We keep losing orders from farms, small boosting stations and heating rooms because we have no water pump in the middle of the range. I want a flanged end-suction centrifugal pump, complete with its electric motor. It should give 300 L/min at 20 m of head, with water up to 75 °C and 10 bar in the casing. It runs for long shifts, so I want 20,000 hours from the bearings. It stands under a lean-to roof and gets splashed (IP54). Supply is three-phase, 50 Hz, 380 V on most sites and 220 V on some.

It has to fit what's already there: four M12 anchor bolts at 70 mm along the shaft by 190 mm across, with the shaft 132 mm above the floor. The ports take the EN 1092-2 PN16 drilling, DN50 in and DN32 out. Most buyers have threaded pipe, G2 and G1 1/4, and they should be able to connect it with what's in the box. The riser gets cut on site. Keep it under 550 mm long and 50 kg, so two people can put it on a short plinth. When the shaft seal wears out, the fitter must be able to change it without undoing the pipes, and he must be able to empty the pump before frost.

We'd make 4,000 a year, and I need the factory cost under 300 euros. We're an iron foundry and machine shop with a small aluminium and motor-winding section. Two things to remember: we only pour aluminium casting alloys, never pure aluminium, and our deburring barrel bends sheet parts wider than about 150 times their thickness.

The designer's answer:

**1. What the duty asks of the impeller and motor**

Lifting 300 L/min by 20 m takes about 1 kW of water power. The impeller is 155 mm across. At 2,850 rpm its rim runs at 23 m/s, and about half of u²/g gives 28 m at shut-off. I estimate 23 m at 300 L/min. A 140 mm impeller would give 23 × (140/155)² = 19 m at best, which is too little.

At 23 m the water power is 1.13 kW. With a pump efficiency near 55% the shaft needs about 2.05 kW, so the motor is 2.2 kW. That is 7% in hand on a guessed efficiency; if it measures under 51%, the impeller must be turned down. Its torque is 2,200 / 298 rad/s = 7.4 N m. I rate the casing and seal for 12 bar and 85 °C to have something in hand.

**2. One shaft for pump and motor**

- *Pump with its own bearing pedestal, coupling and foot motor.* The pedestal reaches about 360 mm behind the outlet and the motor adds some 300 mm. With 80 mm of inlet, that makes about 740 mm against the 550 allowed.
- *Catalogue flange motor with a stub shaft.* This could fit, but it pays for a second end shield, a shaft joint and more centring faces. The 300 euros decide against it.
- *Chosen: the impeller sits on the motor's own shaft.* The length is 499.5 mm, from the inlet bolt heads to the fan cover.

One iron bracket serves as pump cover, lantern and front motor shield, so no bolted joint lies between the front bearing and the pump's spigot.

**3. Changing the seal with the pipes in place**

The casing carries both ports and the anchored feet. Six M8 bolts enter from the motor side. With them out, motor, bracket and impeller draw back together by about 75 mm. The nylon foot under the motor only rests on the floor, so it slides along.

The seal is a bought 24 mm carbon-on-ceramic one. The impeller hub sets its 25 mm working length. Drips fall into the lantern, where a rubber slinger throws them off, and they leave through a window below. At 14 mm wide it lets a finger reach the slinger, so it needs a guard, which isn't in the model yet.

**4. Holding the pressure**

- **Casing joint:** 12 bar over the 185 mm bore pushes with 32 kN, or 5.4 kN a bolt. Tightening to 20 N m gives about 12.5 kN, so the joint stays closed. A 3 mm O-ring in 2.5 mm of room is squeezed 17%.
- **Flanges:** they are 18 and 13 mm thick, thinner than the standard's. Flat faces with full-face gaskets support them outside the bolts, so the bolts don't bend them.
- **Threaded pipe:** a threaded iron counterflange on each port takes G2 or G1 1/4.
- **Frost:** the low G1/4 plug empties the volute. An 8 mm hole carries on from it into the room behind the impeller.

**5. Shaft and bearings**

The shaft is stainless 304, because water reaches it. The impeller overhangs the front bearing by about 99 mm. An estimated 250 N of radial thrust bends the shaft by about 0.07 mm at the impeller neck, where the radial gap is 0.2 mm. Spigot play can take 0.09 mm more, and run-out and bearing play add to that. Whether the neck clears has still to be worked out; if not, the spigot must fit closer.

Axial thrust, estimated at 700 N, pulls toward the inlet. A shaft shoulder passes it to the front 6305 bearing, and a shoulder in the bracket takes it from there. The rear wave washer adds 115 N the same way. At about 1.5 kN equivalent load, life is (22.5/1.5)³ × 10⁶ / (60 × 2,850) ≈ 19,700 h, so the 20,000 asked isn't shown. A 6205, rated at 14 kN, would last about 4,800 h.

Stainless steel grows more than the bearing rings, by about 7 µm on 25 mm for 60 K, so the front bearing has C4 clearance. The rear 6204 floats against a wave washer.

**6. A motor from the metals we have**

- **Stator:** 192 turns a phase at 220 V and 50 Hz need 5.4 mWb a pole. Half of it through a yoke of 16 × 105 mm is 1.6 T. The 1.06 mm wire carries 4.7 A, or 5.3 A/mm².
- **Cage:** we can't pour pure aluminium, so the cage is A356, which conducts less well. The end rings are 20 mm long to bring the resistance down again.
- **Supply:** three brass links join the windings in star for 380 V or delta for 220 V.
- **Heat:** the frame is finned A380 with the stator shrunk in 0.2 mm tight. Frame and rear shield in iron would weigh about 2.7 times as much and use up much of the 6 kg in hand.
- **Overheating:** three protectors, one a phase, open the contactor's circuit at 145 °C.

**7. Moving and guarding the air**

A polypropylene fan blows along the fins. The cover is 193 mm across. In 1.5 mm sheet that is 128 thicknesses, so the barrel takes it; 1.2 mm would be 160 and bend. The grille holes are 7.5 mm square.

**Making the pieces, at 4,000 a year**

- **Casing, bracket, impeller:** cored sand castings in iron, turned. They need draft, core prints and stock on the fits. The impeller is also broached and balanced.
- **Counterflanges:** sand cast, turned, drilled, threaded.
- **Frame, rear shield:** aluminium die castings with machined seats. Each group of fins lies along the slide that forms it.
- **Cores:** stamped and stacked, fits ground. The cage is gravity cast into the rotor.
- **Winding:** wound in copper, drawn into the lined slots, varnished.
- **Shaft:** turned, milled, ground.
- **Fan cover:** drawn with generous radii, grille pierced afterwards, powder coated.
- **Fan, lid, foot, port caps:** injection moulded with even walls and draft. The terminal board is compression moulded.
- **Gaskets, slinger, slot liners, wedges, phase papers:** cut with steel-rule dies.
- **Retainer, links, rating plate:** cut from sheet.
- **Plugs:** turned from hexagon brass bar.
- **Bought:** bearings, mechanical and lip seals, O-ring, key, circlips, wave washer, protectors, glands, fasteners.

**Order of assembly**

1. Line and wind the stator, then shrink it into the heated frame up to its shoulder.
2. Cast the cage, press in the shaft, fit the rear bearing, hang the bearing retainer on the shaft, then fit the front bearing and circlip.
3. Press the front lip seal into the bracket. Hold the slinger in the lantern through its window and push the shaft through. Screw down the retainer.
4. Put the rear lip seal and the wave washer into the rear shield. Add frame and shield, and pull them together with four long M6 bolts.
5. Fit fan, circlip, cover and foot, then the terminals and lid.
6. Fit mechanical seal, key, impeller, washer and lock nut.
7. Add O-ring, casing and plugs, and test for leaks.
8. Bolt on gaskets and counterflanges, and push in the shipping caps.

**Check against the brief**

| Target | Verdict |
|---|---|
| 300 L/min at 20 m | To be tested; estimate 23 m |
| 10 bar | Joint bolts hold at 12 bar; the casing is to be proof tested, with about 50 MPa estimated in its front wall at the rib ends; an iron grade that allows this must be named |
| 75 °C | To be tested; seal and bearings chosen for 85 °C |
| Bearings 20,000 h | Not shown; about 19,700 h by calculation at 700 N of thrust, and less if it stays higher, so a larger front bearing or less thrust is needed; the grease's life at running heat is to be calculated |
| IP54 | To be tested |
| 380 and 220 V | Met by the links |
| Anchor bolts, shaft height, port drilling, pipe threads | Met, except that the flange holes are 18 mm, 1 mm under the standard's; they still pass its M16 bolts, but must be drilled to 19 mm |
| 550 mm long | Met, 499.5 mm |
| 50 kg | Met, about 44 kg |
| Seal change with pipes in place | Met |
| Emptying before frost | Provided; to be tested |
| 300 euros | Not costed, and the parts must be priced before release; the shared shaft, the one-piece bracket and our own motor serve it |

Trade-offs:

- The outlet face is 155 mm above the shaft, 5 mm under EN 733, so a straight swap needs the riser adjusted.
- Water lubricates the seal, so the pump must never run dry. Nothing in the model prevents that, so this stays open until a dry-run cut-out is added.
- The casing has heavy lugs and bosses behind thinner walls, so the foundry needs chills there.

design.py (build123d, millimetres) builds the pieces and their assembly, and ends with product, the parts list, where each made piece names the folder of its shop programs. Its other words: bodies: what moves as one, the first standing still; joins: how the copies of a body hold; joints: a tree, each at 0 in the pose drawn; loose: taken away before the rest moves; order: each copy with the way it comes from, and how far; show: about six seconds of the product at work; in_place: wound, tied or threaded where it sits; yearly: how many are made in a year; spec: the ratings, loads, sizes and flows of such a product; harnesses: wires and cables with their ends, holds and runs, cut to length; tolerances: datums, sizes and fits that matter, by piece. Part 1 of 2:

FILE: design.py
"""Close-coupled end-suction centrifugal pump, size 32-160, on a 2.2 kW two-pole motor."""
from collections import namedtuple
from math import copysign, cos, radians, sin, sqrt, tan

from build123d import *


# Stations (_X) lie along the shaft from the outlet's centre line; heights (_Z) are above the shaft.
AXIS_HEIGHT = 132
DRAFT, EDGE_BREAK = 1.5, 0.5
PILOT_PLAY, SPIGOT_PLAY = 0.04, 0.1
LEAD_IN, LEAD_IN_RISE = 2, 0.75  # 20 degrees, where a seal goes on or in

# Ports: connecting sizes of EN 1092-2 PN16, DN50 and DN32; counterflanges threaded ISO 228 G2 and G1 1/4.
# The flanges are thinner than the standard's: flat faces (type A) on full-face gaskets keep the bolts from bending them
Port = namedtuple("Port", "bore rim circle recess reach thick plate hub_d hub_h thread")
INLET = Port(bore=50, rim=165, circle=125, recess=61, reach=80, thick=18, plate=13, hub_d=76, hub_h=7, thread=59.61)
OUTLET = Port(bore=32, rim=140, circle=100, recess=43, reach=155, thick=13, plate=12, hub_d=53, hub_h=3, thread=41.91)
FLANGE_HOLE, PIPE_PITCH, PIPE_DEPTH = 18, 2.309, 1.48
PIPE_ROOM = 4  # a recess for the longest ISO 7-1 pipe end
FLANGE_RIB = 4
SEAT_CUTTER, NUT_SEAT, PLUG_SEAT = 100, 33, 22  # nuts and plugs bear on scallops left by a disc cutter
GASKET, GASKET_SET = 3, 2.5
CAP_DEPTH, CAP_WALL, CAP_LIP = 11, 1.5, 1.5

# Casing
VOLUTE_R, VOLUTE_OFFSET = 103, 5
CHANNEL_X, CHANNEL_W, TONGUE_R, THROAT_R, TONGUE_ANGLE = -6, 17.5, 81, 100, 75
DIFFUSER = [(-70, 56, 48, 7), (-42, 81, 34, 10.5), (-19, 98, 45, 12), (-5, 119, 70, 14.5), (0, 144, 90, 16)]  # y, z, slope, radius
NECK = [(62, 13, 80), (82, 18.5, 68), (102, 21, 46), (122, 22, 28), (144, 23, 23)]  # z, radius, reach toward the throat
CASING_X, RING_R, CASING_BORE, SPIGOT_X = 43, 102, 185, 29
LUG_CIRCLE_R, LUG_R, LUGS = 107, 11, 6
CASING_TAP, CASING_DRILL = 15, 20
RIB_R, RIB_T = 63, 9
FOOT_L, FOOT_T, FOOT_IN, FOOT_OUT = 100, 14, 72, 120
FOOT_PITCH, FOOT_HOLE = (70, 190), 14  # EN 733 hole pattern, for M12
FILL_Y, FILL_Z, FILL_DEPTH = -77.5, 105.5, 52
DRAIN_X, DRAIN_Z, DRAIN_DEPTH = -21, -90, 22
REAR_DRAIN = 8  # runs on into the room behind the impeller
PLUG_D, PLUG_PITCH, PLUG_CORE = 13.16, 1.337, 11.8  # ISO 228 G1/4
PLUG_AF, PLUG_HEAD, PLUG_L, PLUG_RING, PLUG_TAP = 17, 5, 12, 1.5, 19
PLUG_NECK, PLUG_RELIEF, PLUG_RELIEF_D = 1.2, 2.5, 11  # the neck centres the sealing ring

# Bracket
PLATE_X, PLATE_T, SHOULDER_R, LANTERN_R, LANTERN_WALL = 47, 14, 97, 69.5, 7
SHIELD_X, SHIELD_R, FRAME_X = 105.5, 83, 120
TIE_R, TIE_L = 88.5, 200
COVER_WALL = 12  # thick enough to feed the seal's boss as it freezes
CHAMBER_X, DRIP_WINDOW, BEARING_RELIEF, BOLT_PAD = (55, 80), (60, 14), 54, 15
RETAINER_T, RETAINER_SCREW_R, RIB_END, M5_TAP, M5_DRILL = 3, 46, 53, 11, 14
ORING_D, ORING_CORD, ORING_X, ORING_GROOVE = 180, 3, 35, 4

# Impeller (28 m at shut-off and 300 L/min at 23 m, at 2850 rpm), seal and shaft
IMPELLER_D, EXIT_X, SHROUD, VANES, VANE_T = 155, (1, 9), 4, 6, 4
VANE_WRAP = 107  # leaves a blunt trailing edge, 2.5 thick, at the turned rim
EYE_D, NECK_BORE, NECK_PLAY, EYE_X, NECK_X = 54, 66, 0.4, -21, -9.5
HUB_D, HUB_X, HUB_PLAY = 32, (-8, 16), 0.02
NOSE_D, NOSE_X, NOSE_WASHER, IMPELLER_SEAT = 12, -31, 6, 19
KEY_W, KEY_L, KEY_X, KEY_IN_SHAFT, KEY_IN_HUB = 6, 18, 4, 3.5, 2.8  # DIN 6885 A
SEAL_D, SEAT_D, SEAT_X, SEAT_L, SEAT_THROAT = 24, 39, 41, 7, 33  # seat to EN 12756
SLINGER_X, SLINGER_BORE, SLINGER_D, SLINGER_T = 69, 23, 46, 3
Ring = namedtuple("Ring", "bore outside width x")
FRONT_LIP, FRONT_BEARING = Ring(24, 40, 7, 84), Ring(25, 62, 17, 95)  # ISO 6194; ISO 15, 6305: 30,000 h under the 700 N of thrust at duty
REAR_BEARING, REAR_LIP = Ring(20, 47, 14, 296), Ring(19, 32, 7, 313)  # ISO 15, 6204; ISO 6194
SHAFT_CLIP, FAN_CLIP = Ring(23.9, 31, 1.2, 93.7), Ring(15.2, 21, 1, 347.3)  # DIN 471 25 and 16
BEARING_GRIP, WAVE_ROOM = 0.006, 2  # the stainless shaft tightens in the bearings as it warms
COLLAR_D, ROTOR_SEAT, ROTOR_GRIP, TAIL_D = 32, 28, 0.06, 26
FAN_SEAT, FAN_GRIP, FAN_FLAT, FAN_X, SHAFT_END = 16, 0.25, 6.5, 327, 352
END_SLOT_W, END_SLOT_DEPTH = 1.6, 3  # a screwdriver turns the shaft through the grille
FAN_D, FAN_HUB, FAN_BLADES, FAN_H, FAN_WALL = 160, 20, 9, 36, 2.5

STATOR_D, STATOR_BORE, AIR_GAP = 140, 80, 0.4
STATOR_GRIP, STATOR_STOP, PILOT_SEAT = 0.2, 137, 7  # shrunk in against a shoulder of the frame's bore; tight up to 110 C
CORE_X, CORE_L, SLOTS, BARS, SKEW = 159, 105, 24, 20, 15
SLOT_TOP, SLOT_FLOOR, SLOT_MOUTH = (1, 3.3, 1.5), (14, 5, 3), 2.5  # depth under the bore, half width, corner radius
PAPER, CUFF, WEDGE_DEPTH, PHASE_PAPER_D, PHASE_PAPER_L = 0.25, 4, 5, (98, 108), 22
COIL_END, COIL_R, END_RING, PEGS, PEG_H = 30, 60, 20, 10, 5
PROTECTOR_X, PROTECTOR_L, PROTECTOR_ANGLES = 146, 16, (150, 270, 390)  # one on each phase

# Frame, from its front face
FRAME_L, BARREL_R, COLLAR_R = 180, 74.5, 76
FIN_R, FIN_PITCH, FIN_TIP, FINS, FIN_X = 93, 13.5, 1.8, 9, (7.5, 170.5)
PAD_X = (62.5, 116.5)
PRY_LUG_T, PRY_LUG_Y, PRY_LUG_Z = 3.5, 82, (15, 35)
BOX_X, BOX_W, BOX_Z, BOX_WALL, LID_PITCH = 48, 83, 96, 2.5, 70.5
GLAND_D, GLAND_PITCH, GLAND_Y, GLAND_Z, GLAND_SEAT, GLAND_TAP = 20, 33, 42.3, 81.5, 28, 10  # EN 62444 M20 x 1.5
BOARD_Y, BOARD_Z, STUD_PITCH, BOARD_T, STUD_HEAD_Z = 10, 85, 16, 12, 6  # set back from the glands to give the supply cable room
LEADS_X, LEAD_Y, M4_TAP, M4_DRILL = (21, 24, 27, 30), 21, 9.5, 11.5
EARTH_AT, EARTH_Z = (52, -19), 84.5  # a bare, spot-faced boss between the glands
LINK_T = 0.8  # as thick as a ring lug
NETS = {"U1": 0, "V1": 0, "W1": 0, "TB1": 0, "W2": 1, "U2": 3, "V2": 0, "TB2": 0}  # IEC 60034-8 terminals, and the layer of the lug on each stud
STACKS = (1, 1, 1, 1, 3, 4, 2, 1)  # lugs and links under each nut
PROP_X, PROP_Z, PROP_TONGUE, PROP_FILLET, PROP_DRAFT = 151, -86, 3, 1.5, 0.6
PROP_SCREWS, PROP_RIBS = (-32, 7), (-22, -3)  # from the foot's back

# Lid, rear shield and fan cover
LID_H, LID_WALL, LID_FLOOR, LID_GASKET, LID_GASKET_SET = 28, 2.2, 4, 1.5, 1.2
LID_RIM, LID_POST_R, LID_FILLET, M4_CLEAR = 3.75, 6.5, 1.2, 4.5
LID_RIBS, LID_RIB_PITCH = 9, 4.8
LABEL_W, LABEL_T, LABEL_NOTCH = 70, 0.5, 7
EAR_T, EAR_RIB_H, EAR_RIB_PITCH, TIE_HOLE, REAR_THROAT = 8.5, 22, 17.8, 6.6, 24
COVER_LAP, COVER_SCREW_ANGLE, COVER_HOLE = 3, 40, 5
COVER_R, COVER_T, COVER_SKIRT, COVER_L, COVER_BACK_R = 96.3, 1.5, 69, 94, 72  # stiff enough to be deburred in the tumbler
GRILLE_HOLE, GRILLE_PITCH, GRILLE_R = 7.5, 10.5, 58

REAR_X, COVER_SCREW_X, EAR_R = FRAME_X + FRAME_L, EAR_T / 2, COVER_R - COVER_T - 0.1
LID_SCREWS = [(i * LID_PITCH / 2, j * LID_PITCH / 2) for i, j in ((-1, -1), (1, -1), (1, 1), (-1, 1))]
GLANDS = [(BOX_X + side * GLAND_PITCH / 2, GLAND_Z) for side in (-1, 1)]
BOARD_BOSSES = [(BOX_X + side * STUD_PITCH, BOARD_Y) for side in (-1, 1)]
RETAINER_X = FRONT_BEARING.x + FRONT_BEARING.width + 0.1
PROP_BOSSES = [(PROP_X + x, 0) for x in PROP_SCREWS]
STUDS = [((i - 1.5) * STUD_PITCH, side * STUD_PITCH / 2) for side in (-1, 1) for i in range(4)]
GRILLE = [(p.position.X, p.position.Y) for p in GridLocations(GRILLE_PITCH, GRILLE_PITCH, 11, 11) if p.position.length < GRILLE_R]
INLET_AT, OUTLET_AT = Pos(-INLET.reach) * Rot(Y=-90), Pos(Z=OUTLET.reach)
CUT, ON_BASE = Mode.SUBTRACT, (Align.CENTER, Align.CENTER, Align.MIN)


def polar(radius, angle):
    return radius * cos(radians(angle)), radius * sin(radians(angle))


def outline(points, plane=Plane.XY):
    """A polygon; a third number rounds that corner."""
    with BuildSketch(plane) as sketch:
        with BuildLine():
            Polyline([p[:2] for p in points], close=True)
        make_face()
        for u, v, radius in (p for p in points if len(p) == 3):
            fillet(sketch.vertices().sort_by_distance((u, v, 0))[0], radius)
    return sketch.sketch


def turn(points, mode=Mode.ADD, plane=Plane.XY):
    """Revolves (station, radius) points about the plane's first axis."""
    return revolve(outline(points, plane), Axis(plane.origin, plane.x_dir), mode=mode)


def steps(start, *lengths):
    """The half section of a stepped shaft or bore, from (diameter, end) pairs."""
    points = [(start, 0)]
    for diameter, end in lengths:
        points += [(points[-1][0], diameter / 2), (end, diameter / 2)]
    return points + [(points[-1][0], 0)]


def lead_in(x, diameter, way, side=1, share=1.0):
    """Cuts the mouth of a bore, or with side -1 the end of a shaft's step, that runs from station x along way."""
    r, rise, length = diameter / 2, side * share * LEAD_IN_RISE, way * share * LEAD_IN
    turn([(x, r + rise), (x + 2 * length, r - rise), (x, r - rise)], CUT)


def drill(plane, places, diameter, depth, taper=0):
    """Holes that go in against the plane's normal."""
    with BuildSketch(plane) as holes:
        with Locations(*places):
            Circle(diameter / 2)
    extrude(holes.sketch, -depth, taper=taper, mode=CUT)


def tap_m4(plane, places):
    drill(plane, places, 4, M4_TAP)
    drill(plane, places, 3.3, M4_DRILL)


def blend(part, solid, radius):
    """Adds a solid with a fillet along the joint."""
    add(solid)
    fillet(part.edges(Select.NEW), radius)


def rims(shape, axis, *stations):
    """The outlines of the flat faces that lie across an axis at these stations."""
    return ShapeList(face.outer_wire() for at in stations for face in shape.faces().filter_by(axis).filter_by_position(axis, at - 0.01, at + 0.01))


def bolt_circle(radius, count=4, start=45):
    return [polar(radius, start + 360 * i / count) for i in range(count)]


def retainer_screws():
    return bolt_circle(RETAINER_SCREW_R, 3, 90)


def nut_seats(port):
    return bolt_circle((port.circle + SEAT_CUTTER - NUT_SEAT) / 2)


def lug_outline():
    with BuildSketch() as sketch:
        Circle(RING_R)
        with PolarLocations(LUG_CIRCLE_R, LUGS):
            Circle(LUG_R)
        fillet(sketch.vertices().sort_by_distance((0, 0, 0))[:2 * LUGS], 12)
    return sketch.sketch


def outlet_neck():
    with BuildPart() as neck:
        for z, radius, reach in NECK:
            with BuildSketch(Plane.XY.offset(z)):
                with BuildLine():
                    EllipticalCenterArc((0, 0), radius, NECK[-1][1], start_angle=0, arc_size=180)
                    EllipticalCenterArc((0, 0), radius, reach, start_angle=180, arc_size=180)
                make_face()
        loft()
    return neck.part


def roof(port, start, end):
    """A disc along z whose end face is drafted both ways from the parting"""
    edge = port.rim / 2 + 1
    ridge = end + copysign(edge * tan(radians(1.1)), end - start)
    with BuildPart() as disc:
        extrude(outline([(-edge, start), (edge, start), (edge, end), (0, ridge, 100), (-edge, end)], Plane.YZ), edge, both=True)
        Cylinder(port.rim / 2, 60, mode=Mode.INTERSECT)
    return disc.part


def casing_flange(port):
    return roof(port, 0, -port.thick - 0.5)


def flange_rib():
    """A low rib under the outlet flange, along the parting."""
    back = -OUTLET.thick - 1.5
    with BuildPart() as rib:
        extrude(outline([(-10, back + 1), (-4, back - FLANGE_RIB, 3), (0, back - FLANGE_RIB - 0.1), (4, back - FLANGE_RIB, 3), (10, back + 1)], Plane.YZ), OUTLET.rim, both=True)
        Cylinder(OUTLET.rim / 2, 60, mode=Mode.INTERSECT)
    return rib.part


def casing_leg():
    """The near foot with its gusset and web, drafted outward from the gusset's inner face."""
    sole, top, half = -AXIS_HEIGHT, FOOT_T + 1 - AXIS_HEIGHT, FOOT_L / 2 + 1
    with BuildPart() as web:
        extrude(outline([(-5, top - 3), (5, top - 3), (5, -35), (-5, -35)], Plane.XY.offset(3)), 44, taper=DRAFT)
        extrude(outline([(43, top - 4), (25, -84, 60), (23, -45), (8, -30), (58, -30), (58, top - 4)], Plane.ZY), 10, both=True, mode=CUT)
    with BuildPart() as leg:
        extrude(outline([(-half, sole - 3), (half, sole - 3), (half, top), (-half, top)]), FOOT_OUT - FOOT_IN, taper=DRAFT)
        fillet(leg.faces().sort_by(Axis.Z)[-1].edges().filter_by(Axis.Y), 4)
        fillet(leg.faces().sort_by(Axis.Y)[-1].edges().sort_by(Axis.Z)[1:], 1.5)
        extrude(outline([(3 - half, top - 1), (half - 3, top - 1), (8.5, -60), (8.5, -30), (-8.5, -30), (-8.5, -60)]), RIB_T, taper=DRAFT)
        fillet(leg.edges().sort_by_distance((0, top, RIB_T))[0], 3)
        blend(leg, web.part, 2.5)
        split(bisect_by=Plane.ZX.offset(sole))
    return Plane.XZ.offset(FOOT_IN) * leg.part


def casing_body():
    """The casing's outside, drafted from a parting through both ports."""
    with BuildPart() as ring:
        extrude(Plane.YZ.offset(6) * lug_outline(), CASING_X - 6)
        revolve(outline([(18, RING_R - 1), (20, RING_R + 1.5), (CASING_X, RING_R + 1.5), (CASING_X, RING_R - 1)], Plane.XY.rotated((136, 0, 0))), Axis.X, 29)
        turn([(6, 0), (6, 88), (11, 106), (17, LUG_CIRCLE_R + LUG_R - 2), (26, 125), (CASING_X, 125), (CASING_X, 0)], Mode.INTERSECT)
    with BuildPart() as boss:
        extrude(outline([(-14.5, 40), (14.5, 40), (14.5, FILL_Z + 2.5), (-14.5, FILL_Z + 2.5)], Plane.XY.offset(15)), -FILL_Y - 4, taper=DRAFT)
        fillet(boss.faces().sort_by(Axis.Z)[-1].edges().filter_by(Axis.Y), 8)
        fillet(boss.faces().sort_by(Axis.Y)[-1].edges().sort_by(Axis.Z)[1:], 2)
    with BuildPart() as rib:
        extrude(outline([(28, -RIB_T / 2 - 1), (RIB_R, -RIB_T / 2, 3), (RIB_R, RIB_T / 2, 3), (28, RIB_T / 2 + 1)], Plane.YZ.offset(-66)), 50, dir=(1, 0, 0))
    with BuildPart() as body:
        # Volute with its domed front wall
        turn([(-30, 0), (-30, 25), (-25.5, 60, 120), (-17, 89, 8), (-16, VOLUTE_R, 11), (16, VOLUTE_R, 11), (19, 30), (19, 0)], plane=Plane((0, -VOLUTE_OFFSET, 0)))
        # Outlet neck and fill boss; inlet neck, flange and ribs
        blend(body, outlet_neck(), 6)
        blend(body, Plane.XZ * boss.part, 3)
        blend(body, turn([(-66, 0), (-66, 33), (-20, 39), (-20, 0)], Mode.PRIVATE), 10)
        blend(body, INLET_AT * casing_flange(INLET), 5)
        for angle in range(0, 360, 90):
            blend(body, Rot(X=angle) * rib.part, 4.5)
        # Drain boss, bolting ring, outlet flange and feet
        blend(body, turn([(DRAIN_X, 0), (DRAIN_X, 10.5), (-4, 11), (-4, 0)], Mode.PRIVATE, Plane.XY.offset(DRAIN_Z)), 3)
        add(ring.part)
        blend(body, OUTLET_AT * casing_flange(OUTLET), 5)
        leg = casing_leg()
        add([OUTLET_AT * flange_rib(), leg, leg.mirror(Plane.XZ)])
    return body.part


def waterway():
    """Suction bore, impeller room, spiral channel and diffuser"""
    spiral = [polar(min(TONGUE_R + (THROAT_R - TONGUE_R) * turned / 300, THROAT_R), 180 - TONGUE_ANGLE - turned) for turned in range(0, 361, 30)]
    with BuildPart() as water:
        with BuildSketch(Plane.YZ.offset(CHANNEL_X)):
            with BuildLine():
                Spline(spiral)
                Line(spiral[-1], spiral[0])
            make_face()
        extrude(amount=CHANNEL_W, dir=(1, 0, 0))
        fillet(water.edges().filter_by(GeomType.BSPLINE), 5)
        turn([(-INLET.reach, 0), (-INLET.reach, INLET.bore / 2), (EYE_X - 2, EYE_D / 2), (NECK_X - 2, EYE_D / 2), (NECK_X - 2, 37), (NECK_X + 1, 41), (CHANNEL_X - 0.1, 65), (CHANNEL_X - 0.1, TONGUE_R - 1),
              (12, TONGUE_R - 1), (SPIGOT_X - 4, CASING_BORE / 2 - 2.5), (CASING_X, CASING_BORE / 2 - 2.5), (CASING_X, 0)])
        for y, z, slope, radius in DIFFUSER:
            with BuildSketch(Plane((0, y, z), x_dir=(0, *polar(1, slope - 90)), z_dir=(0, *polar(1, slope)))):
                Circle(radius)
        loft()
        turn(steps(DIFFUSER[-1][1] - 1, (OUTLET.bore + 1, OUTLET.reach)), plane=Plane.ZX)
    return water.part


def make_casing():
    with BuildPart() as casing:
        add(casing_body())
        chamfer((rims(casing, Axis.X, -INLET.reach, CASING_X) + rims(casing, Axis.Z, -AXIS_HEIGHT, OUTLET.reach)).edges(), EDGE_BREAK)
        add(waterway(), mode=CUT)
        turn(steps(EYE_X - 2, (NECK_BORE, NECK_X)), CUT)
        turn([(SPIGOT_X - 1, 0), (SPIGOT_X - 1, CASING_BORE / 2), (CASING_X - 2, CASING_BORE / 2), (CASING_X, CASING_BORE / 2 + 0.8), (CASING_X, 0)], CUT)
        for at, port in ((INLET_AT, INLET), (OUTLET_AT, OUTLET)):
            drill(Plane(at), [(0, 0)], port.recess, PIPE_ROOM)
        drill(Plane.YZ.offset(INLET.thick - INLET.reach + 5), nut_seats(INLET), SEAT_CUTTER, 5)
        drill(Plane.XY.offset(OUTLET.reach - OUTLET.thick), nut_seats(OUTLET), SEAT_CUTTER, 5)
        seats = rims(casing, Axis.X, INLET.thick - INLET.reach) + rims(casing, Axis.Z, OUTLET.reach - OUTLET.thick)
        chamfer([seat.edges().sort_by(SortBy.RADIUS)[-1] for seat in seats], EDGE_BREAK)
        drill(Plane.XY.offset(FILL_Z + 5), [(0, FILL_Y - (SEAT_CUTTER - PLUG_SEAT) / 2)], SEAT_CUTTER, 5)
        drill(Plane.YZ.offset(INLET.thick - INLET.reach), bolt_circle(INLET.circle / 2), FLANGE_HOLE, INLET.thick)
        drill(Plane.XY.offset(OUTLET.reach), bolt_circle(OUTLET.circle / 2), FLANGE_HOLE, OUTLET.thick)
        drill(Plane.XY.offset(FOOT_T + 2 - AXIS_HEIGHT), GridLocations(*FOOT_PITCH, 2, 2), FOOT_HOLE, FOOT_T + 2)
        chamfer(casing.edges(Select.LAST).filter_by(GeomType.ELLIPSE), EDGE_BREAK)
        for diameter, depth in ((8, CASING_TAP), (6.8, CASING_DRILL)):
            drill(Plane.YZ.offset(CASING_X), bolt_circle(LUG_CIRCLE_R, LUGS, 0), diameter, depth)
        for seat, depth in ((Plane((0, FILL_Y, FILL_Z)), FILL_DEPTH), (Plane((DRAIN_X, 0, DRAIN_Z), z_dir=(-1, 0, 0)), DRAIN_DEPTH)):
            drill(seat, [(0, 0)], PLUG_D, PLUG_TAP)
            drill(seat, [(0, 0)], PLUG_CORE, depth)
        turn([(0, 0), (0, REAR_DRAIN / 2), (SPIGOT_X - 1, REAR_DRAIN / 2), (SPIGOT_X + 0.5, 0)], CUT, Plane.XY.offset(DRAIN_Z))
    return casing.part


def joint_face():
    """The bracket seats on a ring with a pad under each bolt, so that the lugs aren't bent"""
    with BuildSketch() as sketch:
        Circle(SHOULDER_R)
        with PolarLocations(LUG_CIRCLE_R - 10, LUGS):
            SlotCenterToCenter(20, BOLT_PAD)
    return sketch.sketch


def bracket_body(stock=0):
    """Pump cover, lantern and front end shield in one casting."""
    back, spigot, pilot = PLATE_X + PLATE_T, (CASING_BORE - SPIGOT_PLAY) / 2, (STATOR_D - PILOT_PLAY) / 2
    with BuildPart() as body:
        turn(steps(SPIGOT_X, (2 * spigot, back - 1), (2 * LANTERN_R, FRAME_X - 1), (2 * pilot, FRAME_X + 5)))
        add(-Plane.YZ.offset(PLATE_X) * extrude(joint_face(), PLATE_X - CASING_X + stock, taper=DRAFT, mode=Mode.PRIVATE))
        add(-Plane.YZ.offset(back) * extrude(lug_outline(), PLATE_T, taper=DRAFT, mode=Mode.PRIVATE))
        with BuildSketch(Plane.YZ.offset(SHIELD_X)) as shield:
            Circle(SHIELD_R)
            with PolarLocations(TIE_R, 4, 45):
                add(outline([(-12, -17), (8, -5, 2), (8, 5, 2), (-12, 17)]))
            fillet([v for v in shield.vertices() if abs(Vector(v).length - SHIELD_R) < 0.01 and abs(v.Y) > 1], 6)
        extrude(amount=FRAME_X - SHIELD_X, taper=DRAFT)
        turn([(back - 1, 0), (back - 1, LANTERN_R + 4), (back, LANTERN_R + 4), (back, LANTERN_R, 2.5), (SHIELD_X, LANTERN_R, 2.5), (SHIELD_X, LANTERN_R + 4), (FRAME_X, 0)])
        # Four corner ribs, and a pad for the arrow that shows the way of rotation
        with BuildSketch(Plane.YZ.offset(back)):
            RectangleRounded(110, 110, 4)
        extrude(amount=SHIELD_X - back)
        revolve(outline([(back, 66), (back, LANTERN_R + 3), (82, LANTERN_R + 3), (82, 66)], Plane.XY.rotated((140, 0, 0))), Axis.X, 24)
        # Seal chamber in front, room for the winding behind
        turn([(SPIGOT_X, 0), (SPIGOT_X, 82), (CHAMBER_X[0] - COVER_WALL, 76, 6), (CHAMBER_X[0] - COVER_WALL, 29, 3), (SEAT_X, 27), (SEAT_X, 0)], CUT)
        turn([(FRAME_X + 5, 0), (FRAME_X + 5, 63.5), (CHAMBER_X[1] + 10, 62, 5), (CHAMBER_X[1] + 10, 39.5, 5), (RETAINER_X, 38.5), (RETAINER_X, 0)], CUT)
        # Three ribs take the screws of the bearing retainer
        with BuildSketch(Plane.YZ.offset(CHAMBER_X[1] + 9)):
            with PolarLocations(RIB_END - 12, 3, 90):
                SlotOverall(24, 14)
        extrude(amount=RETAINER_X + stock - CHAMBER_X[1] - 9, taper=2)
    return body.part


def drip_chamber():
    """The lantern's room and its drain window, through which the slinger goes in"""
    with BuildPart() as room:
        turn([(CHAMBER_X[0], 0), (CHAMBER_X[0], LANTERN_R - LANTERN_WALL, 4), (CHAMBER_X[1], LANTERN_R - LANTERN_WALL, 4), (CHAMBER_X[1], 0)])
        with BuildSketch(Plane((SLINGER_X + SLINGER_T / 2, 0, -50))):
            SlotOverall(*DRIP_WINDOW, rotation=90)
        extrude(amount=-22)
    return room.part


def make_bracket():
    with BuildPart() as bracket:
        add(bracket_body())
        for x in (SPIGOT_X, FRAME_X + 5):
            chamfer(bracket.edges().filter_by_position(Axis.X, x - 0.01, x + 0.01).sort_by(SortBy.LENGTH)[-1], 1)
        chamfer(rims(bracket, Axis.X, PLATE_X + PLATE_T, FRAME_X).edges(), EDGE_BREAK)
        add(drip_chamber(), mode=CUT)
        turn(steps(SEAT_X, (SEAT_D, SEAT_X + SEAT_L), (SEAT_THROAT, FRONT_LIP.x), (FRONT_LIP.outside, FRONT_BEARING.x - 1.5), (BEARING_RELIEF, FRONT_BEARING.x),
                   (FRONT_BEARING.outside, FRAME_X)), CUT)
        lead_in(SEAT_X, SEAT_D, 1)
        lead_in(FRONT_BEARING.x - 1.5, FRONT_LIP.outside, -1)
        lead_in(RETAINER_X, FRONT_BEARING.outside, -1, share=0.5)
        for diameter, depth in ((5, M5_TAP), (4.2, M5_DRILL)):
            drill(Plane.YZ.offset(RETAINER_X), retainer_screws(), diameter, depth)
        add(Pos(ORING_X - ORING_GROOVE / 2) * Rot(Y=90) * make_ring(ORING_D, CASING_BORE + 2, ORING_GROOVE), mode=CUT)
        drill(Plane.YZ.offset(PLATE_X + PLATE_T), bolt_circle(LUG_CIRCLE_R, LUGS, 0), 9, PLATE_X + PLATE_T - CASING_X)
        drill(Plane.YZ.offset(FRAME_X), bolt_circle(TIE_R), 6, FRAME_X - SHIELD_X)
    return bracket.part


def make_bearing_retainer():
    # Its screws lie outside the rotor, where a straight key reaches them
    with BuildPart() as retainer:
        with BuildSketch() as plate:
            RegularPolygon(RETAINER_SCREW_R + 27, 3, rotation=90)
            fillet(plate.vertices(), 19)
            Circle(BEARING_RELIEF / 2, mode=CUT)
            with Locations(*retainer_screws()):
                Circle(5.5 / 2, mode=CUT)
        extrude(amount=RETAINER_T)
    return retainer.part


def impeller_body():
    rim, neck = IMPELLER_D / 2, (NECK_BORE - NECK_PLAY) / 2
    with BuildPart() as body:
        turn([(EYE_X, 0), (EYE_X, neck), (NECK_X, neck), (NECK_X, neck + 2.6), (NECK_X + 3, neck + 5), (EXIT_X[0] - SHROUD, rim), (EXIT_X[1] + SHROUD, rim),
              (EXIT_X[1] + SHROUD + 1, HUB_D / 2 + 2, 2), (HUB_X[1], HUB_D / 2 + 1.5), (HUB_X[1], 0)])
    return body.part


def impeller_passages(reach=IMPELLER_D / 2 + 1):
    """The eye and the channels between backward-curved vanes."""
    with BuildPart() as water:
        turn([(EYE_X, 0), (EYE_X, EYE_D / 2), (NECK_X + 6, EYE_D / 2, 8), (EXIT_X[0], IMPELLER_D / 2 - 2), (EXIT_X[0], reach), (EXIT_X[1], reach),
              (EXIT_X[1], HUB_D / 2 + 1, 8), (HUB_X[0], HUB_D / 2), (HUB_X[0], 0)])
        with BuildSketch(mode=Mode.PRIVATE) as vane:
            SlotArc(Edge.make_three_point_arc(polar(30, 0), polar(54, 64), polar(80, 114)), VANE_T)
            with PolarLocations(IMPELLER_D / 2, 1, VANE_WRAP):
                Rectangle(4 * VANE_T, 4 * VANE_T, align=(Align.CENTER, Align.MIN), mode=CUT)
        with BuildSketch(Plane.YZ):
            with PolarLocations(0, VANES):
                add(vane.sketch)
        extrude(amount=-EYE_X, both=True, mode=CUT)
    return water.part


def make_impeller():
    with BuildPart() as impeller:
        add(impeller_body())
        add(impeller_passages(), mode=CUT)
        turn([(HUB_X[0], 0), (HUB_X[0], IMPELLER_SEAT / 2), (HUB_X[1] - 0.5, IMPELLER_SEAT / 2), (HUB_X[1], IMPELLER_SEAT / 2 + 0.5), (HUB_X[1], 0)], CUT)
        with Locations((HUB_X[0], 0, 0)):
            Box(HUB_X[1] - HUB_X[0], IMPELLER_SEAT / 2 + KEY_IN_HUB, KEY_W, align=(Align.MIN, Align.MIN, Align.CENTER), mode=CUT)
    return impeller.part


def make_counterflange(port):
    top = port.plate + port.hub_h
    with BuildPart() as flange:
        turn([(0, port.thread / 2), (0, port.rim / 2 - 0.5), (0.5, port.rim / 2), (port.plate - 1, port.rim / 2), (port.plate, port.rim / 2 - 1),
              (port.plate, port.hub_d / 2, 1.2), (top - 1.5, port.hub_d / 2), (top, port.hub_d / 2 - 1.5), (top, port.thread / 2)], plane=Plane.ZX)
        with PolarLocations(port.circle / 2, 4, 45):
            Hole(FLANGE_HOLE / 2)
    return flange.part


def make_gasket(port):
    with BuildPart() as gasket:
        Cylinder(port.rim / 2 - 1, GASKET, align=ON_BASE)
        Hole(port.recess / 2)
        with PolarLocations(port.circle / 2, 4, 45):
            Hole(FLANGE_HOLE / 2)
    return gasket.part


def make_cap(port):
    """A tapered shipping plug, 0.6 tight on the crests of the pipe thread."""
    r, lip = port.thread / 2 - PIPE_DEPTH + 0.3, port.thread / 2 + CAP_LIP
    with BuildPart() as cap:
        turn([(-CAP_DEPTH, 0), (-CAP_DEPTH, r - 0.4, 2.5), (0, r), (0, lip), (CAP_LIP, lip, 0.6), (CAP_LIP, r - CAP_WALL, 1),
              (CAP_WALL - CAP_DEPTH, r - CAP_WALL - 0.4, 1), (CAP_WALL - CAP_DEPTH, 0)], plane=Plane.ZX)
    return cap.part


def hexagon(across, height, base=0):
    """A hexagon whose upper corners are turned off at 30 degrees."""
    with BuildPart() as prism:
        with BuildSketch(Plane.XY.offset(base)):
            RegularPolygon(across / 2, 6, major_radius=False)
        extrude(amount=height)
        top = base + height
        turn([(top, across / 2 - 0.2), (top, across), (top - (across / 2 + 0.2) * tan(radians(30)), across)], CUT, Plane.ZX)
    return prism.part


def make_plug():
    with BuildPart() as plug:
        add(hexagon(PLUG_AF, PLUG_HEAD))
        turn(steps(-PLUG_L, (PLUG_D, -PLUG_NECK - PLUG_RELIEF), (PLUG_RELIEF_D, -PLUG_NECK), (PLUG_D, 0)), plane=Plane.ZX)
        chamfer(plug.edges().sort_by(Axis.Z)[0], 1)
    return plug.part


SHAFT = [(NOSE_D, HUB_X[0] - 2), (9.4, HUB_X[0] + 1.15), (IMPELLER_SEAT - HUB_PLAY, HUB_X[1]), (SEAL_D, SHAFT_CLIP.x - 2.2),
         (FRONT_BEARING.bore + BEARING_GRIP, FRONT_BEARING.x + FRONT_BEARING.width), (COLLAR_D, CORE_X), (ROTOR_SEAT + ROTOR_GRIP, CORE_X + CORE_L), (TAIL_D, REAR_BEARING.x),
         (REAR_BEARING.bore + BEARING_GRIP, REAR_BEARING.x + REAR_BEARING.width + 1), (REAR_LIP.bore, FAN_X), (FAN_SEAT, SHAFT_END)]  # diameter, end


def make_key():
    with BuildPart() as key:
        with BuildSketch(Plane.XZ):
            SlotOverall(KEY_L, KEY_W)
        extrude(amount=-KEY_W)
    return key.part


def make_shaft():
    with BuildPart() as shaft:
        turn(steps(NOSE_X, *SHAFT))
        shoulders = shaft.faces().filter_by(GeomType.PLANE).sort_by(Axis.X)
        chamfer([face.outer_wire().edge() for face in shoulders[2:]], 0.4)
        chamfer(shaft.edges().sort_by(Axis.X)[0], 1.2)
        lead_in(HUB_X[1], SEAL_D, 1, side=-1)
        lead_in(FAN_X, REAR_LIP.bore, -1, side=-1)
        with Locations((SHAFT_END, 0, 0)):
            Box(2 * END_SLOT_DEPTH, END_SLOT_W, 2 * FAN_SEAT, mode=CUT)
        for clip in (SHAFT_CLIP, FAN_CLIP):
            add(Pos(clip.x) * Rot(Y=90) * make_ring(clip.bore, clip.outside, clip.width + 0.1), mode=CUT)
        add(Pos(KEY_X, IMPELLER_SEAT / 2 - KEY_IN_SHAFT) * make_key(), mode=CUT)
        with Locations((FAN_X, FAN_FLAT, 0)):
            Box(SHAFT_END - FAN_X, 5, FAN_SEAT, align=(Align.MIN, Align.MIN, Align.CENTER), mode=CUT)
    return shaft.part


def slot(inset=0.0):
    """A stator slot, from the bore outward along x."""
    shape = outline([(u, side * v, r) for side in (-1, 1) for u, v, r in (SLOT_FLOOR, SLOT_TOP)[::side]])
    return offset(shape, -inset, mode=Mode.PRIVATE) if inset else shape


def in_slots(shape):
    with BuildSketch(Plane.YZ) as slots:
        with PolarLocations(STATOR_BORE / 2, SLOTS):
            add(shape)
    return slots.sketch


def make_stator_core(stock=0.0):
    with BuildPart() as core:
        turn(steps(0, (STATOR_D + STATOR_GRIP + 2 * stock, CORE_L)))
        with BuildSketch(Plane.YZ):
            Circle(STATOR_BORE / 2)
            with PolarLocations(STATOR_BORE / 2, SLOTS):
                Rectangle(4, SLOT_MOUTH)
        extrude(amount=CORE_L, mode=CUT)
        extrude(in_slots(slot()), CORE_L, dir=(1, 0, 0), mode=CUT)
    return core.part


def make_slot_liner():
    with BuildPart() as liner:
        with BuildSketch():
            add(slot() - slot(PAPER))
            Rectangle(4, SLOT_MOUTH, mode=CUT)
        extrude(amount=CORE_L / 2 + CUFF, both=True)
    return liner.part


def wedge_section():
    with BuildSketch() as section:
        add(slot(PAPER) - slot(2 * PAPER))
        split(bisect_by=Plane.YZ.offset(WEDGE_DEPTH), keep=Keep.BOTTOM)
    return section.sketch


def make_slot_wedge():
    with BuildPart() as wedge:
        extrude(wedge_section(), CORE_L / 2 + CUFF, both=True)
    return wedge.part


def make_phase_paper(diameter):
    return make_ring(diameter, diameter + 2 * PAPER, PHASE_PAPER_L)


def phase_paper_places():
    return [Pos(x) * Rot(Y=90) for x in (-COIL_END, CORE_L + COIL_END - PHASE_PAPER_L)]


def make_winding():
    straight = CUFF + 1
    with BuildPart() as winding:
        extrude(Pos(-straight - 1) * in_slots(slot(PAPER) - wedge_section()), CORE_L + 2 * straight + 2, dir=(1, 0, 0))
        for near, far in ((-straight, -COIL_END), (CORE_L + straight, CORE_L + COIL_END)):
            turn([(near, STATOR_BORE / 2 + 1.2), (near, COIL_R, 4), (far, COIL_R, 4), (far, STATOR_BORE / 2 + 2, 4)])
        add([place * make_phase_paper(d) for place in phase_paper_places() for d in PHASE_PAPER_D], mode=CUT)
    return winding.part


def rotor_bars():
    """Bars in closed slots, skewed by one stator slot."""
    section = Plane.YZ * Pos(STATOR_BORE / 2 - AIR_GAP) * outline([(-10.5, -2.3, 1), (-0.8, -3.8, 2), (-0.8, 3.8, 2), (-10.5, 2.3, 1)])
    bar = Solid.extrude_linear_with_rotation(section.face(), (0, 0, 0), (CORE_L, 0, 0), SKEW)
    return [Rot(X=360 * i / BARS) * bar for i in range(BARS)]


def make_rotor_core(stock=0.0):
    with BuildPart() as core:
        with BuildSketch(Plane.YZ):
            Circle(STATOR_BORE / 2 - AIR_GAP + stock)
            Circle(ROTOR_SEAT / 2 - stock, mode=CUT)
        extrude(amount=CORE_L)
        add(rotor_bars(), mode=CUT)
    return core.part


def end_rings():
    with BuildPart() as rings:
        for near, way in ((0, -1), (CORE_L, 1)):
            far = near + way * END_RING
            turn([(near, 18), (near, STATOR_BORE / 2 - 1), (far, STATOR_BORE / 2 - 1, 1), (far, 19, 1)])
            with BuildSketch(Plane((far, 0, 0), x_dir=(0, 1, 0), z_dir=(way, 0, 0))):  # pegs for the balancing washers
                with PolarLocations(28, PEGS, 180 / PEGS):
                    Circle(2.5)
            extrude(amount=PEG_H, taper=3)
    return rings.part


def make_rotor_cage():
    with BuildPart() as cage:
        add(end_rings())
        add(rotor_bars())
    return cage.part


def frame_body():
    """The die-cast frame before it is bored; each group of fins lies along the slide that forms it."""
    offsets = [(i - FINS // 2) * FIN_PITCH for i in range(FINS)]
    box_top, prop_nose = Plane((BOX_X, 0, BOX_Z)), PROP_X + PROP_SCREWS[0] - 9
    with BuildPart() as room:
        with BuildSketch(box_top) as opening:
            Rectangle(BOX_W - 2 * BOX_WALL, BOX_W - 2 * BOX_WALL)
            with Locations((0, -BOX_W / 2)):
                RectangleRounded(GLAND_PITCH + GLAND_D + 3, 8, 1.5, mode=CUT)
            with PolarLocations(LID_PITCH / sqrt(2) + 6, 4, 45):
                SlotCenterToCenter(12, 7, mode=CUT)
        extrude(amount=-40, taper=1)
        turn(steps(0, (2 * BARREL_R, FRAME_L)), CUT)
        with BuildSketch(Plane.XY.offset(BOARD_Z)):
            with Locations(*BOARD_BOSSES, EARTH_AT):
                Circle(4)
        extrude(amount=-20, taper=-2, mode=CUT)
    with BuildPart() as body:
        with BuildSketch(Plane.YZ):
            for v in offsets:
                tip = sqrt(FIN_R**2 - v**2) + 1
                root = FIN_TIP / 2 + 30 * tan(radians(DRAFT))
                with PolarLocations(0, 4):
                    add(outline([(tip - 30, v - root), (tip, v - FIN_TIP / 2), (tip, v + FIN_TIP / 2), (tip - 30, v + root)]))
        extrude(amount=FRAME_L, dir=(1, 0, 0))
        turn([(FIN_X[0] - 3, 0), (FIN_X[0], FIN_R, 3), (FIN_X[1], FIN_R, 3), (FIN_X[1] + 3, 0)], Mode.INTERSECT)
        # The fins give way to the terminal box and to the prop
        with Locations((0, 0, offsets[-1] + 2)):
            Box(BOX_X + BOX_W / 2 - 1, 2 * FIN_R, 50, align=(Align.MIN, Align.CENTER, Align.MIN), mode=CUT)
            with GridLocations(0, 2 * offsets[-1], 1, 2):
                Box(BOX_X + BOX_W / 2 + 5, 8, 50, align=(Align.MIN, Align.CENTER, Align.MIN), mode=CUT)
        extrude(outline([(prop_nose, PROP_Z), (FRAME_L, PROP_Z), (FRAME_L, -100), (prop_nose - 1, -100)], Plane.XZ), 4, both=True, mode=CUT)
        turn([(0, 0), (0, COLLAR_R), (10, COLLAR_R), (12, BARREL_R), (FRAME_L - 15, BARREL_R), (FRAME_L - 13, COLLAR_R), (FRAME_L, COLLAR_R), (FRAME_L, 0)])
        with BuildSketch(box_top):
            RectangleRounded(BOX_W, BOX_W, 3)
        extrude(amount=-38, taper=-0.8)
        with BuildSketch(box_top.offset(-1)):  # the glands' pad runs down to the barrel
            with Locations((0, 1 - GLAND_Y)):
                Rectangle(GLAND_PITCH + GLAND_SEAT + 1, 2.6)
        extrude(amount=-37, taper=-0.8)
        with BuildSketch(Plane((BOX_X + BOX_W / 2 + 5.5, 0, 77))):
            with GridLocations(0, offsets[-1] + offsets[-2] + 1.5, 1, 2):
                Rectangle(4, FIN_PITCH + 1)
        extrude(amount=-24, taper=-DRAFT)
        with BuildSketch(Plane.XY.offset(PROP_Z)):
            with Locations(*PROP_BOSSES):
                Circle(4)
            with Locations([(PROP_X + x, 0) for x in PROP_RIBS]):
                Rectangle(2.5, 2 * FIN_PITCH)
        extrude(amount=14, taper=-2)
        for side in (Plane.XZ, Plane.XZ.rotated((180, 0, 0))):
            with BuildSketch(side.offset(FIN_R + 1.5)):
                with Locations([(x, 0) for x in PAD_X]):
                    SlotOverall(14, 5.5)
            extrude(amount=-22, taper=-DRAFT)
            with BuildSketch(side.offset(PRY_LUG_Y)):  # a lug for levering the frame off its pilot
                with Locations((PRY_LUG_T / 2 + 0.6, sum(PRY_LUG_Z) / 2)):
                    RectangleRounded(PRY_LUG_T, PRY_LUG_Z[1] - PRY_LUG_Z[0], 1)
            extrude(amount=-14, taper=-DRAFT)
        add(room.part, mode=CUT)
        with BuildSketch(Plane((sum(LEADS_X) / 4 + 0.5, BOARD_Y, BOARD_Z))):  # windows for the leads
            with GridLocations(0, 2 * LEAD_Y - 2, 1, 2):
                RectangleRounded(17, 13, 4)
        extrude(amount=-30, taper=2, mode=CUT)
    return body.part


def make_frame():
    with BuildPart() as frame:
        add(frame_body())
        stop, r, step = STATOR_STOP / 2, STATOR_D / 2, CORE_X - FRAME_X
        turn([(0, 0), (0, r + 0.5), (0.5, r), (PILOT_SEAT, r), (step - 2, stop), (step, stop), (step, r), (FRAME_L - 0.5, r), (FRAME_L, r + 0.5), (FRAME_L, 0)], CUT)
        tap_m4(Plane((BOX_X, 0, BOX_Z)), LID_SCREWS)
        tap_m4(Plane.XY.offset(BOARD_Z), BOARD_BOSSES)
        drill(Plane.XY.offset(BOARD_Z), [EARTH_AT], 12, BOARD_Z - EARTH_Z)
        tap_m4(Plane.XY.offset(EARTH_Z), [EARTH_AT])
        tap_m4(-Plane.XY.offset(PROP_Z), PROP_BOSSES)
        drill(Plane.XZ.offset(GLAND_Y + 2), GLANDS, GLAND_SEAT, 2)
        drill(Plane.XZ.offset(GLAND_Y), GLANDS, GLAND_D, GLAND_TAP)
    return frame.part


def cover_screw_seats(x, radius):
    return [Plane((x, *polar(radius, angle)), x_dir=(1, 0, 0), z_dir=(0, *polar(1, angle))) for angle in range(COVER_SCREW_ANGLE, 360, 90)]


def rear_shield_body(ear_r=EAR_R):
    """A dish with four ears for the tie bolts and the cover screws; two ribs lead each bolt's pull to the hub"""
    pilot = (STATOR_D - PILOT_PLAY) / 2
    with BuildPart() as ribs:
        with BuildSketch():
            with PolarLocations(55, 4, 45), GridLocations(0, EAR_RIB_PITCH, 1, 2):
                Rectangle(80, 5.6)
        extrude(amount=EAR_RIB_H + 1, taper=2)
        turn([(12, 20), (18, 20), (EAR_RIB_H, 45), (EAR_RIB_H, 80), (EAR_T + 3, EAR_R - 2), (EAR_T - 1, EAR_R - 1.5), (EAR_T - 1, 63), (12, 58)], Mode.INTERSECT, Plane.ZX)
    with BuildPart() as body:
        with BuildSketch(Plane.YZ):
            with PolarLocations(TIE_R, 4, 45):
                add(outline([(-24, -16), (12, -14), (12, 14), (-24, 16)]))
            Circle(EAR_R + 0.7, mode=Mode.INTERSECT)
        extrude(amount=EAR_T, taper=2)
        turn(steps(0, (2 * ear_r, 12)), Mode.INTERSECT)
        turn([(-5, 0), (-5, 28), (9.5, 29, 2), (9.5, 58, 3), (2, 66, 3), (-4, 66.5), (-4, pilot - 0.8), (-3.2, pilot), (0, pilot), (0, COLLAR_R),
              (4, COLLAR_R - 0.3, 1), (4.5, 69.5, 1.5), (13.5, 59, 4), (13.5, 30, 1.5), (16, 28, 1.5), (16, 21.5, 1), (23, 21, 1), (23, 0)])
        add(Plane.YZ * ribs.part)
    return body.part


def make_rear_shield():
    floor, seat = REAR_BEARING.x + REAR_BEARING.width + WAVE_ROOM - REAR_X, REAR_LIP.x + REAR_LIP.width - REAR_X
    with BuildPart() as shield:
        add(rear_shield_body())
        turn(steps(-6, (REAR_BEARING.outside, floor), (REAR_LIP.outside, seat), (REAR_THROAT, 24)), CUT)
        chamfer(shield.edges().group_by(Axis.X)[0].sort_by(SortBy.LENGTH)[0], 0.8)
        lead_in(floor, REAR_LIP.outside, 1, share=0.5)
        drill(Plane.YZ.offset(EAR_T), bolt_circle(TIE_R), TIE_HOLE, EAR_T)
        for seat in cover_screw_seats(COVER_SCREW_X, EAR_R):
            tap_m4(seat, [(0, 0)])
    return shield.part


def fan_bore():
    """The two halves of the D bore, drafted from its waist and still tight on the shaft at both mouths."""
    with BuildSketch(Plane.YZ.offset(FAN_HUB / 2)) as waist:
        Circle((FAN_SEAT - FAN_GRIP) / 2)
        split(bisect_by=Plane.YZ.offset(FAN_FLAT - FAN_GRIP / 2), keep=Keep.BOTTOM)
    rear = extrude(waist.sketch, FAN_HUB / 2, taper=-0.55, mode=Mode.PRIVATE)
    return [rear.mirror(Plane.YZ.offset(FAN_HUB / 2)), rear]


def make_fan():
    # Straight blades on a back disc, with a D bore
    with BuildPart() as fan:
        with BuildSketch(Plane.YZ.offset(1)):
            with PolarLocations(FAN_D / 4 + 5, FAN_BLADES):
                Rectangle(FAN_D / 2 - 8, FAN_WALL - 0.3)
        extrude(amount=FAN_H, taper=0.6)
        turn([(0, 0), (0, FAN_D / 2 - 1), (FAN_H, FAN_D / 2 - 4, 6), (FAN_H, 45, 10), (FAN_HUB - 2, 14), (FAN_HUB - 2, 0)], Mode.INTERSECT)
        turn([(0, 0), (0, FAN_D / 2), (FAN_WALL, FAN_D / 2), (FAN_WALL, 11.2, 1.2), (FAN_HUB, 10.9), (FAN_HUB, 0)])
        add(fan_bore(), mode=CUT)
    return fan.part


def cover_form():
    """What the fan cover's outside encloses."""
    with BuildPart() as form:
        turn([(0, 0), (0, COVER_R), (COVER_SKIRT, COVER_R, 6), (COVER_L - 8, COVER_BACK_R + 12, 25), (COVER_L, COVER_BACK_R - 2, 12), (COVER_L, 0)])
    return form.part


def make_fan_cover():
    with BuildPart() as cover:
        add(cover_form())
        offset(amount=-COVER_T, openings=cover.faces().sort_by(Axis.X)[0])
        for seat in cover_screw_seats(COVER_LAP + COVER_SCREW_X, COVER_R):
            drill(seat, [(0, 0)], COVER_HOLE, 2 * COVER_T)
        with BuildSketch(Plane.YZ.offset(COVER_L)):
            with Locations(*GRILLE):
                RectangleRounded(GRILLE_HOLE, GRILLE_HOLE, 1)
        extrude(amount=-COVER_T, mode=CUT)
    return cover.part


def make_prop():
    height, wall = AXIS_HEIGHT + PROP_Z, 2.5
    under, rise = height - PROP_TONGUE, 20 * tan(radians(PROP_DRAFT))
    with BuildPart() as pocket:
        mouth = [(0.8, wall - rise), (16.5, wall - rise), (8.5, 35.7), (8.5, under + rise), (0.8, under + rise)]
        extrude(outline(mouth, Plane.YZ.offset(-45)), 45 - wall, taper=PROP_DRAFT)
        fillet(pocket.edges() - pocket.edges().group_by(Axis.X)[0], PROP_FILLET)
    with BuildPart() as prop:
        extrude(outline([(-19, 0), (19, 0), (19, 2), (11, 36), (11, height + 1), (-11, height + 1), (-11, 36), (-19, 2)], Plane.YZ), PROP_SCREWS[0] - 7, taper=PROP_DRAFT)
        extrude(outline([(-11, under), (11, under), (11, height + 1), (-11, height + 1)], Plane.YZ), PROP_SCREWS[1] + 7, taper=PROP_DRAFT)
        fillet(prop.edges().sort_by_distance((0, 0, under))[0], PROP_FILLET)
        split(bisect_by=Plane.XY.offset(height), keep=Keep.BOTTOM)
        add([pocket.part, pocket.part.mirror(Plane.XZ)], mode=CUT)
        extrude(outline([(-15, 0), (-25, under, PROP_FILLET), (-45, under + rise), (-45, 0)], Plane.XZ), 20, both=True, mode=CUT)
        drill(Plane.XY.offset(height), [(x, 0) for x in PROP_SCREWS], M4_CLEAR, 4)
    return prop.part


def lid_opening():
    with BuildSketch() as sketch:
        Rectangle(BOX_W - 2 * LID_RIM, BOX_W - 2 * LID_RIM)
        with GridLocations(LID_PITCH + 7, LID_PITCH + 7, 2, 2):
            RectangleRounded(2 * LID_POST_R + 7, 2 * LID_POST_R + 7, LID_POST_R, mode=CUT)
    return sketch.sketch


def label_outline(margin=0.0):
    with BuildSketch() as sketch:
        Rectangle(LABEL_W + 2 * margin, LABEL_W + 2 * margin)
        with GridLocations(LABEL_W + 2 * margin, LABEL_W + 2 * margin, 2, 2):
            Rectangle(2 * LABEL_NOTCH, 2 * LABEL_NOTCH, mode=CUT)
        fillet(sketch.vertices(), 1.5)
    return sketch.sketch


def lid_room():
    with BuildPart() as room:
        extrude(lid_opening(), LID_H - LID_WALL - LABEL_T, taper=2)
        corners = room.edges().filter_by_position(Axis.Z, 1, LID_H / 2).sort_by_distance((0, 0, 0))[-8:]
        fillet(corners + room.faces().sort_by(Axis.Z)[-1].edges(), LID_FILLET)
    return room.part


def make_lid():
    panel = BOX_W / 2 - 1.6
    with BuildPart() as recess:  # a sunken panel with tapering ribs
        extrude(outline([(panel, -24), (panel + 4, -24), (panel + 4, 24), (panel, 24)], Plane.XY.offset(5)), LID_H, taper=-3)
        with Locations((panel - 1.5, 0, 4)), GridLocations(0, LID_RIB_PITCH, 1, LID_RIBS):
            Wedge(2.9, 17, 2, 0, 0.4, 0.5, 1.6, rotation=(90, 0, 0), align=(Align.MIN, Align.MIN, Align.CENTER), mode=CUT)
    with BuildPart() as lid:
        with BuildSketch():
            RectangleRounded(BOX_W, BOX_W, 3)
        extrude(amount=LID_H, taper=1)
        fillet(lid.edges().group_by(Axis.Z)[-1], 0.8)
        with PolarLocations(0, 4):
            add(recess.part, mode=CUT)
        add(lid_room(), mode=CUT)
        extrude(Pos(Z=LID_H) * label_outline(0.3), -LABEL_T, mode=CUT)
        with BuildSketch(Plane.XY.offset(LID_FLOOR)):
            with Locations(*LID_SCREWS):
                Circle(4.3)
        extrude(amount=LID_H, taper=-0.6, mode=CUT)
        drill(Plane.XY.offset(LID_FLOOR), LID_SCREWS, 5, LID_FLOOR, taper=1)
    return lid.part


def make_lid_gasket():
    with BuildPart() as gasket:
        with BuildSketch():
            RectangleRounded(BOX_W, BOX_W, 3)
            add(lid_opening(), mode=CUT)
            with Locations(*LID_SCREWS):
                Circle(M4_CLEAR / 2, mode=CUT)
        extrude(amount=LID_GASKET)
    return gasket.part


def make_rating_plate():
    with BuildPart() as plate:
        extrude(label_outline(), LABEL_T)
    return plate.part

def make_terminal_board():
    # Six winding studs and two for the protectors, their heads sunk in hexagon pockets
    with BuildPart() as board:
        with BuildSketch():
            RectangleRounded(4 * STUD_PITCH, 2 * STUD_PITCH, 3)
        extrude(amount=BOARD_T, taper=DRAFT)
        with BuildSketch(Plane.XY.offset(STUD_HEAD_Z)):
            with Locations(*STUDS):
                RegularPolygon(3.6, 6, major_radius=False)
        extrude(amount=-STUD_HEAD_Z, taper=-1, mode=CUT)
        screws = [(-STUD_PITCH, 0), (STUD_PITCH, 0)]
        with BuildSketch(Plane.XY.offset(LID_FLOOR)):
            with Locations(*screws):
                Circle(4.3)
        extrude(amount=BOARD_T, taper=-1, mode=CUT)
        drill(Plane.XY.offset(BOARD_T), STUDS, M4_CLEAR, BOARD_T, taper=1)
        drill(Plane.XY.offset(LID_FLOOR), screws, 4.8, LID_FLOOR, taper=1)
    return board.part


def make_star_link():
    # Three links lie along the far row for 380 V star, or across the rows for 220 V delta
    with BuildPart() as link:
        with BuildSketch():
            SlotCenterToCenter(STUD_PITCH, 9)
            with GridLocations(STUD_PITCH, 0, 2, 1):
                Circle(M4_CLEAR / 2, mode=CUT)
        extrude(amount=LINK_T)
    return link.part


def make_slinger():
    return make_ring(SLINGER_BORE, SLINGER_D, SLINGER_T)


# Bought parts, on the z axis
def make_ring(bore, outside, width):
    return make_round([(0, bore / 2), (0, outside / 2), (width, outside / 2), (width, bore / 2)])


def make_round(points):
    with BuildPart() as part:
        turn(points, plane=Plane.ZX)
    return part.part


def make_bolt(d, length, across, head):
    with BuildPart() as bolt:
        add(hexagon(across, head))
        turn(steps(-length, (d, 0)), plane=Plane.ZX)
        chamfer(bolt.edges().sort_by(Axis.Z)[0], 0.6)
    return bolt.part


def make_socket_screw(d, length, key, head):
    """A cap screw with a head of (diameter, height)."""
    with BuildPart() as screw:
        turn(steps(-length, (d, 0), head), plane=Plane.ZX)
        chamfer(screw.edges().sort_by(Axis.Z)[0], 0.5)
        with BuildSketch(screw.faces().sort_by(Axis.Z)[-1]):
            RegularPolygon(key / 2, 6, major_radius=False)
        extrude(amount=-0.6 * d, mode=CUT)
    return screw.part


def make_nut(d, across, height, collar=0):
    with BuildPart() as nut:
        add(hexagon(across, height))
        Cylinder(across / 2 - 1, height + collar, align=ON_BASE)
        Hole(d / 2)
    return nut.part


def make_pan_screw(length):
    with BuildPart() as screw:
        turn([(-length, 0), (-length, 2), (0, 2), (0, 4), (3.1, 4, 1.8), (3.1, 0)], plane=Plane.ZX)
        with Locations(Pos(Z=3.1), Pos(Z=3.1) * Rot(Z=90)):
            Box(4.2, 1, 4, mode=CUT)
    return screw.part


def make_bearing_rings(size):
    land, w = (size.bore + 0.32 * (size.outside - size.bore)) / 2, size.width
    race = [(w, land), (0.7 * w, land), (0.5 * w, land - 2), (0.3 * w, land), (0, land)]
    return [make_round([(0, d / 2), (w, d / 2), *[(z, r + play) for z, r in race]]) for d, play in ((size.bore, 0), (size.outside, 0.03))]


def make_lip_seal(size):
    lip, rim = size.bore / 2 - 0.2, size.outside / 2 + 0.1
    return make_round([(0, lip + 1), (0, rim), (size.width, rim), (size.width, lip + 1), (size.width - 2, lip), (size.width - 3, lip)])


def make_circlip(size):
    with BuildPart() as clip:
        add(make_ring(*size[:3]))
        Box(size.outside, size.bore / 5, 3 * size.width, align=(Align.MIN, Align.CENTER, Align.CENTER), mode=CUT)
    return clip.part


def make_wave_washer():
    with BuildPart() as wave:
        for angle in range(0, 91, 9):
            lift = (WAVE_ROOM - 0.1) / 2 * (1 - cos(radians(4 * angle)))
            with BuildSketch(Plane.XZ.rotated((0, 0, angle))):
                with Locations((21.6, lift + 0.25)):
                    Rectangle(3, 0.5)
        loft()
    with BuildPart() as washer:
        with PolarLocations(0, 4):
            add(wave.part)
    return washer.part
